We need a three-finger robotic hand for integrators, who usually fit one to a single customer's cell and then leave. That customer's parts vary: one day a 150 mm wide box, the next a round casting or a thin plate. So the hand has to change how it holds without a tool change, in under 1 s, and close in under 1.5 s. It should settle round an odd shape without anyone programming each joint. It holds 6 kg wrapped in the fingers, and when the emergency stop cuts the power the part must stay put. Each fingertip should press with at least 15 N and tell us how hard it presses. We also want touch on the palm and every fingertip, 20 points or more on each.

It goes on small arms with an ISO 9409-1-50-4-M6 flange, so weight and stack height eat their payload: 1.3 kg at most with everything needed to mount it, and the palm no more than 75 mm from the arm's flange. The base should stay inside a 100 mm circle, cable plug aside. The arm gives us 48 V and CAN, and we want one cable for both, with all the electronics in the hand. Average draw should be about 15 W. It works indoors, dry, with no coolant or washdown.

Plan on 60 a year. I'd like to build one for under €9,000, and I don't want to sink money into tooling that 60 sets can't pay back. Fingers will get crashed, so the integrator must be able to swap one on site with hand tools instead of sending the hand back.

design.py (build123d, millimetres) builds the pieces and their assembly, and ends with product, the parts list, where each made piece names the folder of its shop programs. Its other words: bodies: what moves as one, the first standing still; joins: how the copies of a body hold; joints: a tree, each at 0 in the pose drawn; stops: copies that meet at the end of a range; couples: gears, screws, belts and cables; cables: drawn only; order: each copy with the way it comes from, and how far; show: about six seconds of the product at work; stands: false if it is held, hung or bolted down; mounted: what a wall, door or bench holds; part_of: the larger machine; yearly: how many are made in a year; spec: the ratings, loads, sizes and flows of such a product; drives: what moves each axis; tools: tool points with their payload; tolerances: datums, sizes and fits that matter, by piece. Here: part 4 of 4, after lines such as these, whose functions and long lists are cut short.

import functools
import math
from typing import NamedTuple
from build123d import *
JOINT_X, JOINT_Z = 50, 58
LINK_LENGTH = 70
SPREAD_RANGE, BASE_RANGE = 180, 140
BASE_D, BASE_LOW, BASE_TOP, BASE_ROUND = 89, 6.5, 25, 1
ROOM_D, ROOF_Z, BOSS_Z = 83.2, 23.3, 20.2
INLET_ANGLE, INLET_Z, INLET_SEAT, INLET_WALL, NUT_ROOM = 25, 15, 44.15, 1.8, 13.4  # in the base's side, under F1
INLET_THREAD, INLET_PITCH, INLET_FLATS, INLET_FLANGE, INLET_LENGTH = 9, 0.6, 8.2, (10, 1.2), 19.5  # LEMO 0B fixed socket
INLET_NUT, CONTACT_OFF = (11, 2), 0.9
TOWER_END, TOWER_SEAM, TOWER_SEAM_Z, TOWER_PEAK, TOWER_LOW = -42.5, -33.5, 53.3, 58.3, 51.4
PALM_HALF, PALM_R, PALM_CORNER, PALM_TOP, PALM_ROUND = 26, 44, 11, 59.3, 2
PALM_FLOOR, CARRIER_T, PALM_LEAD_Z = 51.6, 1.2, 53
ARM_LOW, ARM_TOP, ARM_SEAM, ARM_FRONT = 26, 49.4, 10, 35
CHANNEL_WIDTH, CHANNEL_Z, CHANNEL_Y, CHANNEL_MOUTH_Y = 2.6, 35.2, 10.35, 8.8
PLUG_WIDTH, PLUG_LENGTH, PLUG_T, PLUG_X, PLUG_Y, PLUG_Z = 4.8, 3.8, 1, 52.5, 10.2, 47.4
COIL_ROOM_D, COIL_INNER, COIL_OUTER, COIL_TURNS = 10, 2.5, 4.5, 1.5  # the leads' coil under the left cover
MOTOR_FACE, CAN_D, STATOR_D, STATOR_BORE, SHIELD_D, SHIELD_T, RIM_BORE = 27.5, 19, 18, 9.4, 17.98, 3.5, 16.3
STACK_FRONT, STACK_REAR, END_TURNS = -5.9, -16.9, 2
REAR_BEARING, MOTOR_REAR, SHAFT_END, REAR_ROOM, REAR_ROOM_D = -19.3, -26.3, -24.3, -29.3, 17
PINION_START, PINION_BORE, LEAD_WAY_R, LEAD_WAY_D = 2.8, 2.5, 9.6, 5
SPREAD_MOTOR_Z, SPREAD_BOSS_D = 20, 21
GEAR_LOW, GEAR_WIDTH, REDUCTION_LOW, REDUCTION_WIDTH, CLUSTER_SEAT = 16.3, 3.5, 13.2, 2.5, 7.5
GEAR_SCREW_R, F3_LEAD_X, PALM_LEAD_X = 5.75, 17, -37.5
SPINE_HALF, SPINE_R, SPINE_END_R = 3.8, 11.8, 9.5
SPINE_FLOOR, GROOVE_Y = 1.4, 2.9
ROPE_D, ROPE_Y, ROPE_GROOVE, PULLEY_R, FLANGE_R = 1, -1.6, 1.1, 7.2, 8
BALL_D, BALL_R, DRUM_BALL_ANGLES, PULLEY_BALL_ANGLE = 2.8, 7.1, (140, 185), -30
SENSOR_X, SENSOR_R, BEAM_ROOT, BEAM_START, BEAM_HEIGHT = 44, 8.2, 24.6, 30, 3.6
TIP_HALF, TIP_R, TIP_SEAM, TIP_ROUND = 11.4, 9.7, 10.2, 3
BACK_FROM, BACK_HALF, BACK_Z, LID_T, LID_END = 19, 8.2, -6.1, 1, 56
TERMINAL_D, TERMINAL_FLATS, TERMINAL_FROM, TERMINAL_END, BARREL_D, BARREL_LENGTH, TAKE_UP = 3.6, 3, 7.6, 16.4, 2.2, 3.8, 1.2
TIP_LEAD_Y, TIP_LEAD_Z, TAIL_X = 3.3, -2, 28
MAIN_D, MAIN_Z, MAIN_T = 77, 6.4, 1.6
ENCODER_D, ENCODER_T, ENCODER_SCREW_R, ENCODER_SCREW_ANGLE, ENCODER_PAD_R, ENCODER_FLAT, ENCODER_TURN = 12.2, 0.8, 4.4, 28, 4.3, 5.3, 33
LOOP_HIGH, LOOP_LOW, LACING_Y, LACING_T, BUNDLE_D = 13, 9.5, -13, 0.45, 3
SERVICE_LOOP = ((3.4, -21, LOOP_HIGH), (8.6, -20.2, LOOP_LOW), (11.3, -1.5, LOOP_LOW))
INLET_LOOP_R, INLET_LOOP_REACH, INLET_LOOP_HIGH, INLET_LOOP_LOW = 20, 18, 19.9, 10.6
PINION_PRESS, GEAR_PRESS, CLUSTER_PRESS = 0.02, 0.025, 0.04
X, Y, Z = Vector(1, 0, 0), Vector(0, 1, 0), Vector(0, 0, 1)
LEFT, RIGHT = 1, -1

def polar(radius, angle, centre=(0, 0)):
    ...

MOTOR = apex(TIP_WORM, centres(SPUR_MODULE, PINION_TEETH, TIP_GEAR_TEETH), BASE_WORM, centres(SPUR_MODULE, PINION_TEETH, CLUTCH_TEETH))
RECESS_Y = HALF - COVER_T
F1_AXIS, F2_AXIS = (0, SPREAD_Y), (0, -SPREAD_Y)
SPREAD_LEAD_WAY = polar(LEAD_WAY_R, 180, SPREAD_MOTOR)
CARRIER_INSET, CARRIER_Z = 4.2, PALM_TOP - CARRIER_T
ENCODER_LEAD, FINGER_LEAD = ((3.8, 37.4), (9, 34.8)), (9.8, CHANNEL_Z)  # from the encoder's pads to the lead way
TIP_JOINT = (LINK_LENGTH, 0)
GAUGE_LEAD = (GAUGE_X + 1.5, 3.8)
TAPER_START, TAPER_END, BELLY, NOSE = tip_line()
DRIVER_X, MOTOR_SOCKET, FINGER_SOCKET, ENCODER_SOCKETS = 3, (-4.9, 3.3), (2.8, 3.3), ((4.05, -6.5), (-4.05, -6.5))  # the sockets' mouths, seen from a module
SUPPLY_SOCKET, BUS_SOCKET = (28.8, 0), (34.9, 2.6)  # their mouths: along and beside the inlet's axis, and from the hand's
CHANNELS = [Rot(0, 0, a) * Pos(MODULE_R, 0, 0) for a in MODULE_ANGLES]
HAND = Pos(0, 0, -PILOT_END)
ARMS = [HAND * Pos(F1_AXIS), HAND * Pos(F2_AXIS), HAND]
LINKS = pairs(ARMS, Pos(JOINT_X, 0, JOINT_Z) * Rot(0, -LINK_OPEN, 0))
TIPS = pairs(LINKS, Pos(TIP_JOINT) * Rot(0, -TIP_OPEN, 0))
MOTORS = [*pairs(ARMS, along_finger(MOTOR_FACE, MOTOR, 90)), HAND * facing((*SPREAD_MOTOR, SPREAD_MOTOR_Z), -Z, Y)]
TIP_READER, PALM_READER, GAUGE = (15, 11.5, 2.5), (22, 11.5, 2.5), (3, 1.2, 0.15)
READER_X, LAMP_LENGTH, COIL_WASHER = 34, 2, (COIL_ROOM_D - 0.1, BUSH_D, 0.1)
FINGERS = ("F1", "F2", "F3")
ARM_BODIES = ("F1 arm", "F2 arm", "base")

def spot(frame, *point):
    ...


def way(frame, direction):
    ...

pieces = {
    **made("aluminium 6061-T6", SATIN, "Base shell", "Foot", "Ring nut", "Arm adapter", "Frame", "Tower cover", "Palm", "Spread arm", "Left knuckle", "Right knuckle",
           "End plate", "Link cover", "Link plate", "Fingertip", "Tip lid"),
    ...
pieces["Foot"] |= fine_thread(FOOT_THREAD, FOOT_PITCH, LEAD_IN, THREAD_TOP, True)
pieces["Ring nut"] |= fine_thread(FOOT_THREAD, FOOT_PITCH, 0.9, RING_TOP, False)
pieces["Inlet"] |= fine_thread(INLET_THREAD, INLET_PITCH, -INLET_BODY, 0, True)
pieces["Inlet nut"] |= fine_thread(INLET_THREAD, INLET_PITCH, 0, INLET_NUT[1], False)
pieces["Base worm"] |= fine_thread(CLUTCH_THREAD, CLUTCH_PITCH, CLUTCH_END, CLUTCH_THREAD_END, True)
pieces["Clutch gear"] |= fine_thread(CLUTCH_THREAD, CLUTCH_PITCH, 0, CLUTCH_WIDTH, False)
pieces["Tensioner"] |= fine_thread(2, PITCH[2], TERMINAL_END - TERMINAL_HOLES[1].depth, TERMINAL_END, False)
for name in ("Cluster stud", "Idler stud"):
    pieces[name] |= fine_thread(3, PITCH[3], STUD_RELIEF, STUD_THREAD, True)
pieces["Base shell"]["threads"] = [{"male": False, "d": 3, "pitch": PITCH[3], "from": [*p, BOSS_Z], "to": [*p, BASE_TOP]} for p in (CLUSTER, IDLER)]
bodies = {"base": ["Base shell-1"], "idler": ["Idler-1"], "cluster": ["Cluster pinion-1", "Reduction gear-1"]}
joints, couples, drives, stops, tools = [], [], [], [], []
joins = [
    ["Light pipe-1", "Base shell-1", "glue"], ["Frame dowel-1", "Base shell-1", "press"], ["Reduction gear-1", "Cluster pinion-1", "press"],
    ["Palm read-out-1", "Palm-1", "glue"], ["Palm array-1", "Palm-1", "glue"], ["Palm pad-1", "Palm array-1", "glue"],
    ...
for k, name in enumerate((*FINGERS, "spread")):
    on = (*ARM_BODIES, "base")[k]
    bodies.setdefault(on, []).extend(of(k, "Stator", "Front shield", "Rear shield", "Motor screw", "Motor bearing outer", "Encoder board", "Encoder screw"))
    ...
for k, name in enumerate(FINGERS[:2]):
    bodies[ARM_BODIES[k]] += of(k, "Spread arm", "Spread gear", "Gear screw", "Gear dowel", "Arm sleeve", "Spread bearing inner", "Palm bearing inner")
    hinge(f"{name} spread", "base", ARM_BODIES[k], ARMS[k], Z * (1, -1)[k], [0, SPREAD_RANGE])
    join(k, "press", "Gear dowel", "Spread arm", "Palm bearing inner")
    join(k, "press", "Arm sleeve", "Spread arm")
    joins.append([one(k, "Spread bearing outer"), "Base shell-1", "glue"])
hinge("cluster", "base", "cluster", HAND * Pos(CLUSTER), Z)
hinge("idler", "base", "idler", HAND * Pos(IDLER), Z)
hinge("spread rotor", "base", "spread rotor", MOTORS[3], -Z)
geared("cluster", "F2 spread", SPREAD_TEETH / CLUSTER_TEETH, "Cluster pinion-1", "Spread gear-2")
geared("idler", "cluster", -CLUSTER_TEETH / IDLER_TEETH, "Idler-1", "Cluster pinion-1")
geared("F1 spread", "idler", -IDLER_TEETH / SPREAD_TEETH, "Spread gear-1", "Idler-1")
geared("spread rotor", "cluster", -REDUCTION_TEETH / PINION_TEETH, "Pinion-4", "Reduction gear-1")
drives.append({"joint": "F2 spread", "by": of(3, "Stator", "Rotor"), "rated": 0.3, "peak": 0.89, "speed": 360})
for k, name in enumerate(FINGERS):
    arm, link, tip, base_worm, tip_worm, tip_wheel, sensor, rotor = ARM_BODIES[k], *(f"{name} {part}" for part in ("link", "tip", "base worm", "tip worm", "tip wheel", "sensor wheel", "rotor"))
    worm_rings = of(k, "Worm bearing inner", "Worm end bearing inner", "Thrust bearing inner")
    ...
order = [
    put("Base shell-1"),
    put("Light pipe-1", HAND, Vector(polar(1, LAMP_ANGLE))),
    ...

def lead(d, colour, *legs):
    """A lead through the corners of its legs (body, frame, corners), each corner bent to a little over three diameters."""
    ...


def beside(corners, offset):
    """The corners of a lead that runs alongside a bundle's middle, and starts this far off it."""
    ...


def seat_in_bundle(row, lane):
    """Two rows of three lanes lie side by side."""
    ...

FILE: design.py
def to_socket(k, drop, row, lane, socket, pin=0):
    """Down from the roof at drop, and round the service loop into one of channel k's sockets. The loop lets the foot come 29 away, and 50 with its lacing cut."""
    middle = [Vector(*drop, ROOF_Z), Vector(*drop, LOOP_HIGH), *(Vector(spot(CHANNELS[k], *corner)) for corner in SERVICE_LOOP)]
    x, aisle = socket[0] + pin, SERVICE_LOOP[-1][1]
    return ("base", HAND, *map(tuple, beside(middle, seat_in_bundle(row, lane)))), ("base", HAND * CHANNELS[k], (x, aisle, SOCKET_Z), (x, socket[1], SOCKET_Z))


def down_arm(k, row, lane, socket, pin=0):
    """From behind finger k's motor to the board."""
    x, y, legs = -row * ROW_PITCH, seat_in_bundle(row, lane).Y, []
    if k == 2:
        floor = BASE_TOP + 1.2 - 0.78 * row
        legs = [("base", HAND, (x, y, floor), (F3_LEAD_X + x, y, floor))]
    drop = (F1_AXIS, F2_AXIS, (F3_LEAD_X, 0))[k]
    return (ARM_BODIES[k], ARMS[k], (x, y, 32 - lane / 2)), *legs, *to_socket(k, (drop[0] - ROW_PITCH / 2, drop[1]), row, lane, socket, pin)


def past_motor(k, row, lane, socket, pin=0):
    return (ARM_BODIES[k], ARMS[k], (-row * ROW_PITCH, 8.7 + 0.6 * lane, 38.3 - 0.45 * lane)), *down_arm(k, row, lane, socket, pin)


def from_winding(body, motor, lane, slant=1.2):
    """Out of the stator's rear end turns, through the notch in the shield's rim and the can's slot."""
    return body, motor, (lane * LANE_PITCH, -7.5, STACK_REAR - 1.8 + slant), (lane * LANE_PITCH, -LEAD_WAY_R - 0.6, STACK_REAR - 1.8)


def through_pin(k, z, off):
    """Along the link's groove, through the base pin, and round a flat coil to the finger's plug. Closing winds the coil up by 0.4 of a turn, so the lead bends and doesn't twist."""
    steps = round(8 * COIL_TURNS)
    flare = [(x, y, z) for r, angle, y in COIL_ENTRY for x, z in [polar(r + off, angle)]]
    coil = [(x, COIL_Y, z) for n in range(steps + 1) for x, z in [polar(COIL_INNER + off + (COIL_OUTER - COIL_INNER) * n / steps, 45 * (steps - n))]]
    joint = ARMS[k] * Pos(JOINT_X, 0, JOINT_Z)
    plug = [(PLUG_X + x + off, COIL_Y, PLUG_Z + PLUG_LENGTH + height) for x, height in ((0.7, 2), (0.7, 0))]
    return (f"{FINGERS[k]} link", LINKS[k], (0, GROOVE_MIDDLE, z), *flare, *coil[:steps // 2]), (ARM_BODIES[k], joint, *coil[steps // 2:]), (ARM_BODIES[k], ARMS[k], *plug)


def by_inlet(along, aside, z):
    return Vector(along, aside, z).rotate(Axis.Z, INLET_ANGLE)


def from_inlet(row):
    """Inward from a row of the inlet's contacts, to the first corner of its wires' loop. The loop lets the foot come as far away as the other leads do."""
    return [by_inlet(r, 0, INLET_Z + row * CONTACT_OFF) for r in (INLET_SEAT - INLET_LENGTH, INLET_LOOP_R)]


def supply_wire(colour, side):
    mouth, aside = SUPPLY_SOCKET
    turn = [by_inlet(INLET_LOOP_R, -INLET_LOOP_REACH, z) for z in (INLET_LOOP_HIGH, INLET_LOOP_LOW)]
    middle = [*from_inlet(-1), *turn, by_inlet(INLET_LOOP_R, aside, INLET_LOOP_LOW), by_inlet(mouth - 2, aside, SOCKET_Z), by_inlet(mouth, aside, SOCKET_Z)]
    offset = by_inlet(0, side * CONTACT_OFF, 0)
    return lead(1.1, colour, ("base", HAND, *map(tuple, (middle[0] + offset, *beside(middle, offset)))))


def bus_lead():
    (x, mouth), high = BUS_SOCKET, INLET_LOOP_HIGH + 2 * CONTACT_OFF
    corners = [*from_inlet(1), by_inlet(INLET_LOOP_R, -INLET_LOOP_REACH - 6, high), (x, mouth - 3, high), (x, mouth - 3, SOCKET_Z), (x, mouth, SOCKET_Z)]
    return lead(0.9, "green", ("base", HAND, *map(tuple, corners)))


def tendon(*legs):
    """A rope through its legs (body, wheel's frame, radius, sense, angles)."""
    through = [[body, spot(frame * Rot(0, -a, 0), radius, ROPE_Y, 0), way(frame * Rot(0, -a, 0), sense * Z)] for body, frame, radius, sense, *angles in legs for a in angles]
    return {"d": ROPE_D, "finish": "stainless steel", "through": through}


def tendons(k):
    """The closing tendon runs over the wheels from ball to ball, the opening one under them from its ball into the tensioner."""
    link, tip, drum = (f"{FINGERS[k]} {part}" for part in ("link", "tip", "tip wheel"))
    rise, fall = (math.degrees(math.asin((SENSOR_R - PULLEY_R) / span)) for span in (SENSOR_X, LINK_LENGTH - SENSOR_X))

    def run(side):
        wheels = ((0, PULLEY_R, 120, 90 + rise), (SENSOR_X, SENSOR_R, 90 + rise, 90 - fall), (LINK_LENGTH, PULLEY_R, 90 - fall, 60))
        return [(link, LINKS[k] * Pos(x, 0, 0), radius, -side, side * first, side * last) for x, radius, first, last in wheels]

    closing = tendon((drum, LINKS[k], PULLEY_R, -1, DRUM_BALL_ANGLES[0]), *run(1), (tip, TIPS[k], PULLEY_R, -1, PULLEY_BALL_ANGLE))
    opening = tendon((drum, LINKS[k], PULLEY_R, 1, DRUM_BALL_ANGLES[1]), *run(-1), *((tip, TIPS[k] * Pos(x, 0, 0), PULLEY_R, 1, -90) for x in (0, TERMINAL_FROM + BARREL_LENGTH)))
    return closing, opening


ROW_PITCH, LANE_PITCH, SOCKET_Z, PHASES = 0.9, 0.85, MAIN_Z + MAIN_T + 1.1, ("red", "yellow", "blue")
GROOVE_MIDDLE, CHANNEL_MIDDLE = (GROOVE_Y + SPINE_HALF) / 2, (CHANNEL_Y + RECESS_Y) / 2
COIL_Y, COIL_ENTRY = CHANNEL_MIDDLE + COIL_WASHER[2] / 2, ((0.5, 5, 7.8), (0.5, 330, 8.9), (1.5, 250, 10.1))  # radius, angle, y

# Rails
#   48 V, 6.3 A at most (the host's 300 W unit, which its emergency stop cuts): inlet, two AWG 22 wires to a locking plug of 6.5 A, 4 A slow fuse,
#     series diodes against a cable wired backwards, lamp, and a surge diode that conducts from 53 V and holds 60 V at the 2.2 A that a driven-back motor gives
#   48 V, 1.3 A peak, four branches: 1.5 A fuse, bulk capacitor, power header, DRV8313 of 2.5 A
#   3.3 V, 0.6 A from a 60 V step-down converter on each servo module: its controller, its CAN transceiver and its sensors
#   CAN: inlet, a twisted pair to a keyed plug
# Loads; the worms lock the fingers, so there is no brake
#   motor, 2.2 A for seconds and 0.75 A for good, as its module measures: DRV8313; three AWG 28 wires to a keyed plug of 2 A for good
#     The driver's comparator breaks off the controller's pulses at 2.5 A, under the driver's own trip of 3 A; the controller reads that trip and resets it.
#   motor encoder and worm encoder, MA730: SPI of that module; a five-core lead each, with a keyed plug of its own
#   fingertip array: flat tail to the read-out in the tip; from there I2C, a four-core lead to the finger's plug
#   strain gauge bridge: amplifier of that module; a four-core lead to the finger's plug
#   finger's socket: a six-core lead with a keyed plug
#   palm array: flat tail to the read-out in the palm; from there I2C, a four-core lead with a keyed plug to the spread's channel
# Every lead is made and tested with its plug. The arms' plugs, 6 wide at most, pass the 8 bores before the slit sleeves go in; the finger's and the palm's leads
# are threaded by their bare ends, and soldered at gauge and read-outs. Leads and tails of several cores are each drawn as one round cable
cables = []
for k, name in enumerate(FINGERS):
    arm, link, tip = (ARM_BODIES[k], ARMS[k]), (f"{name} link", LINKS[k]), (f"{name} tip", TIPS[k])
    round_pin = [(x, GROOVE_MIDDLE, z) for x, z in (polar(5.8, 90, TIP_JOINT), polar(5.8, 135, TIP_JOINT), (LINK_LENGTH - 6, -0.35))]
    under_cover = [(x, CHANNEL_MIDDLE, z) for x, z in ((PLUG_X, PLUG_Z - PLUG_LENGTH), (PLUG_X, CHANNEL_Z + 4), (PLUG_X - 4, CHANNEL_Z), (ARM_FRONT + 3.5, CHANNEL_Z))]
    cables += [
        *tendons(k),
        *(lead(0.7, colour, from_winding(ARM_BODIES[k], MOTORS[k], 1 - n), *past_motor(k, 0, n, MOTOR_SOCKET, 1.2 * n - 1.2)) for n, colour in enumerate(PHASES)),
        lead(0.8, "grey", (*arm, (MOTOR_FACE + MOTOR_REAR - ENCODER_T, -LANE_PITCH, MOTOR[1] - 2.6)), *down_arm(k, 1, 0, ENCODER_SOCKETS[0])),
        lead(0.8, "grey", (*arm, (MOTOR_FACE + ENCODER_T + 0.35, *ENCODER_LEAD[0]), (MOTOR_FACE + 1.6, *ENCODER_LEAD[1]), (MOTOR_FACE - 4, *ENCODER_LEAD[1])), *past_motor(k, 1, 1, ENCODER_SOCKETS[1])),
        lead(0.8, "black", (*arm, *under_cover, (ARM_FRONT + 1, *FINGER_LEAD), (MOTOR_FACE - 4, *FINGER_LEAD)), *past_motor(k, 1, 2, FINGER_SOCKET)),
        lead(0.6, "black", (*tip, (READER_X - TIP_READER[0] / 2, TIP_LEAD_Y, BACK_Z + 2), (BACK_FROM + 3, TIP_LEAD_Y, TIP_LEAD_Z), (TIP_SEAM - 2.5, GROOVE_MIDDLE, TIP_LEAD_Z)),
             (*link, *round_pin), *through_pin(k, -0.35, 0.2)),
        lead(0.4, "white", (*link, (GAUGE_LEAD[0], 0.5, BEAM_HEIGHT / 2 + GAUGE[2]), (GAUGE_LEAD[0], 0.7, GAUGE_LEAD[1]), (GAUGE_LEAD[0], GROOVE_MIDDLE, GAUGE_LEAD[1]), (GAUGE_LEAD[0] - 3.6, GROOVE_MIDDLE, 0.35)),
             *through_pin(k, 0.35, -0.35)),
        lead(0.3, "orange", (*tip, (TAIL_X, 0, TAPER_END[1] - 0.9), (TAIL_X, 0, BACK_Z + TIP_READER[2]))),
    ]
spread, spread_drop = ("base", HAND * Pos(SPREAD_LEAD_WAY)), (SPREAD_LEAD_WAY[0] - 1, 0)
(_, _, _, *palm_loop), palm_socket = to_socket(3, spread_drop, 1, 2, FINGER_SOCKET)
cables += [
    *(lead(0.7, colour, from_winding("base", MOTORS[3], n - 1, 0), (*spread, (-0.55, (n - 1) * LANE_PITCH, SPREAD_MOTOR_Z + 8)), *to_socket(3, spread_drop, 0, n, MOTOR_SOCKET, 1.2 * n - 1.2))
      for n, colour in enumerate(PHASES)),
    lead(0.8, "grey", (*spread, (LEAD_WAY_R - 1, -ENCODER_PAD_R, SPREAD_MOTOR_Z - MOTOR_REAR + ENCODER_T), (-1.45, 0, SPREAD_MOTOR_Z - REAR_ROOM - 0.6)), *to_socket(3, spread_drop, 1, 1, ENCODER_SOCKETS[0])),
    lead(0.6, "black", ("base", HAND, (-PALM_READER[0] / 2, 0, PALM_LEAD_Z - 0.4), (-PALM_HALF + 6, 0, PALM_LEAD_Z - 0.8), (TOWER_SEAM - 0.5, 0, PALM_LEAD_Z - 1), (TOWER_SEAM - 0.5, 0, TOWER_LOW - 4),
                        (PALM_LEAD_X, 0, BASE_TOP + 8), (PALM_LEAD_X, 0, LOOP_HIGH + 2), *palm_loop), palm_socket),
    lead(0.3, "orange", ("base", HAND, (0, 0, CARRIER_Z), (0, 0, PALM_FLOOR + PALM_READER[2]))),
    supply_wire("red", LEFT),
    supply_wire("black", RIGHT),
    bus_lead(),
]


def grasp(angle):
    return {f"{name} base": angle for name in FINGERS}


product = {
    "name": "Three-finger robot hand",
    "yearly": 60,
    "part_of": "robot arm",
    "stands": False,
    "mounted": ["Arm adapter-1"],
    "pieces": pieces,
    "bodies": bodies,
    "joins": joins,
    "joints": joints,
    "couples": couples,
    "drives": drives,
    "stops": stops,
    "tools": tools,
    "cables": cables,
    "order": order,
    "tolerances": {"Cluster pinion": {"features": [{"at": [(CLUSTER_SEAT + CLUSTER_PRESS) / 2, 0, -REDUCTION_WIDTH / 2], "size": "h7", "ra": 0.8}]}},
    "show": [
        {"move": grasp(100), "seconds": 0.9},
        {"move": grasp(10), "seconds": 0.8},
        {"move": {"F2 spread": 120}, "seconds": 0.7},
        {"move": grasp(80), "seconds": 0.7},
        {"move": grasp(20), "seconds": 0.6},
        {"move": {"F2 spread": SPREAD_RANGE}, "seconds": 0.5},
        {"move": grasp(105), "seconds": 0.9},
        {"move": grasp(0), "seconds": 0.9},
        {"move": {"F2 spread": 0}, "seconds": 0.7},
    ],
    "spec": {"grams": 1050, "volts": 48, "watts": 15, "mates": [["Arm adapter-1", "PCD 50"]]},
}
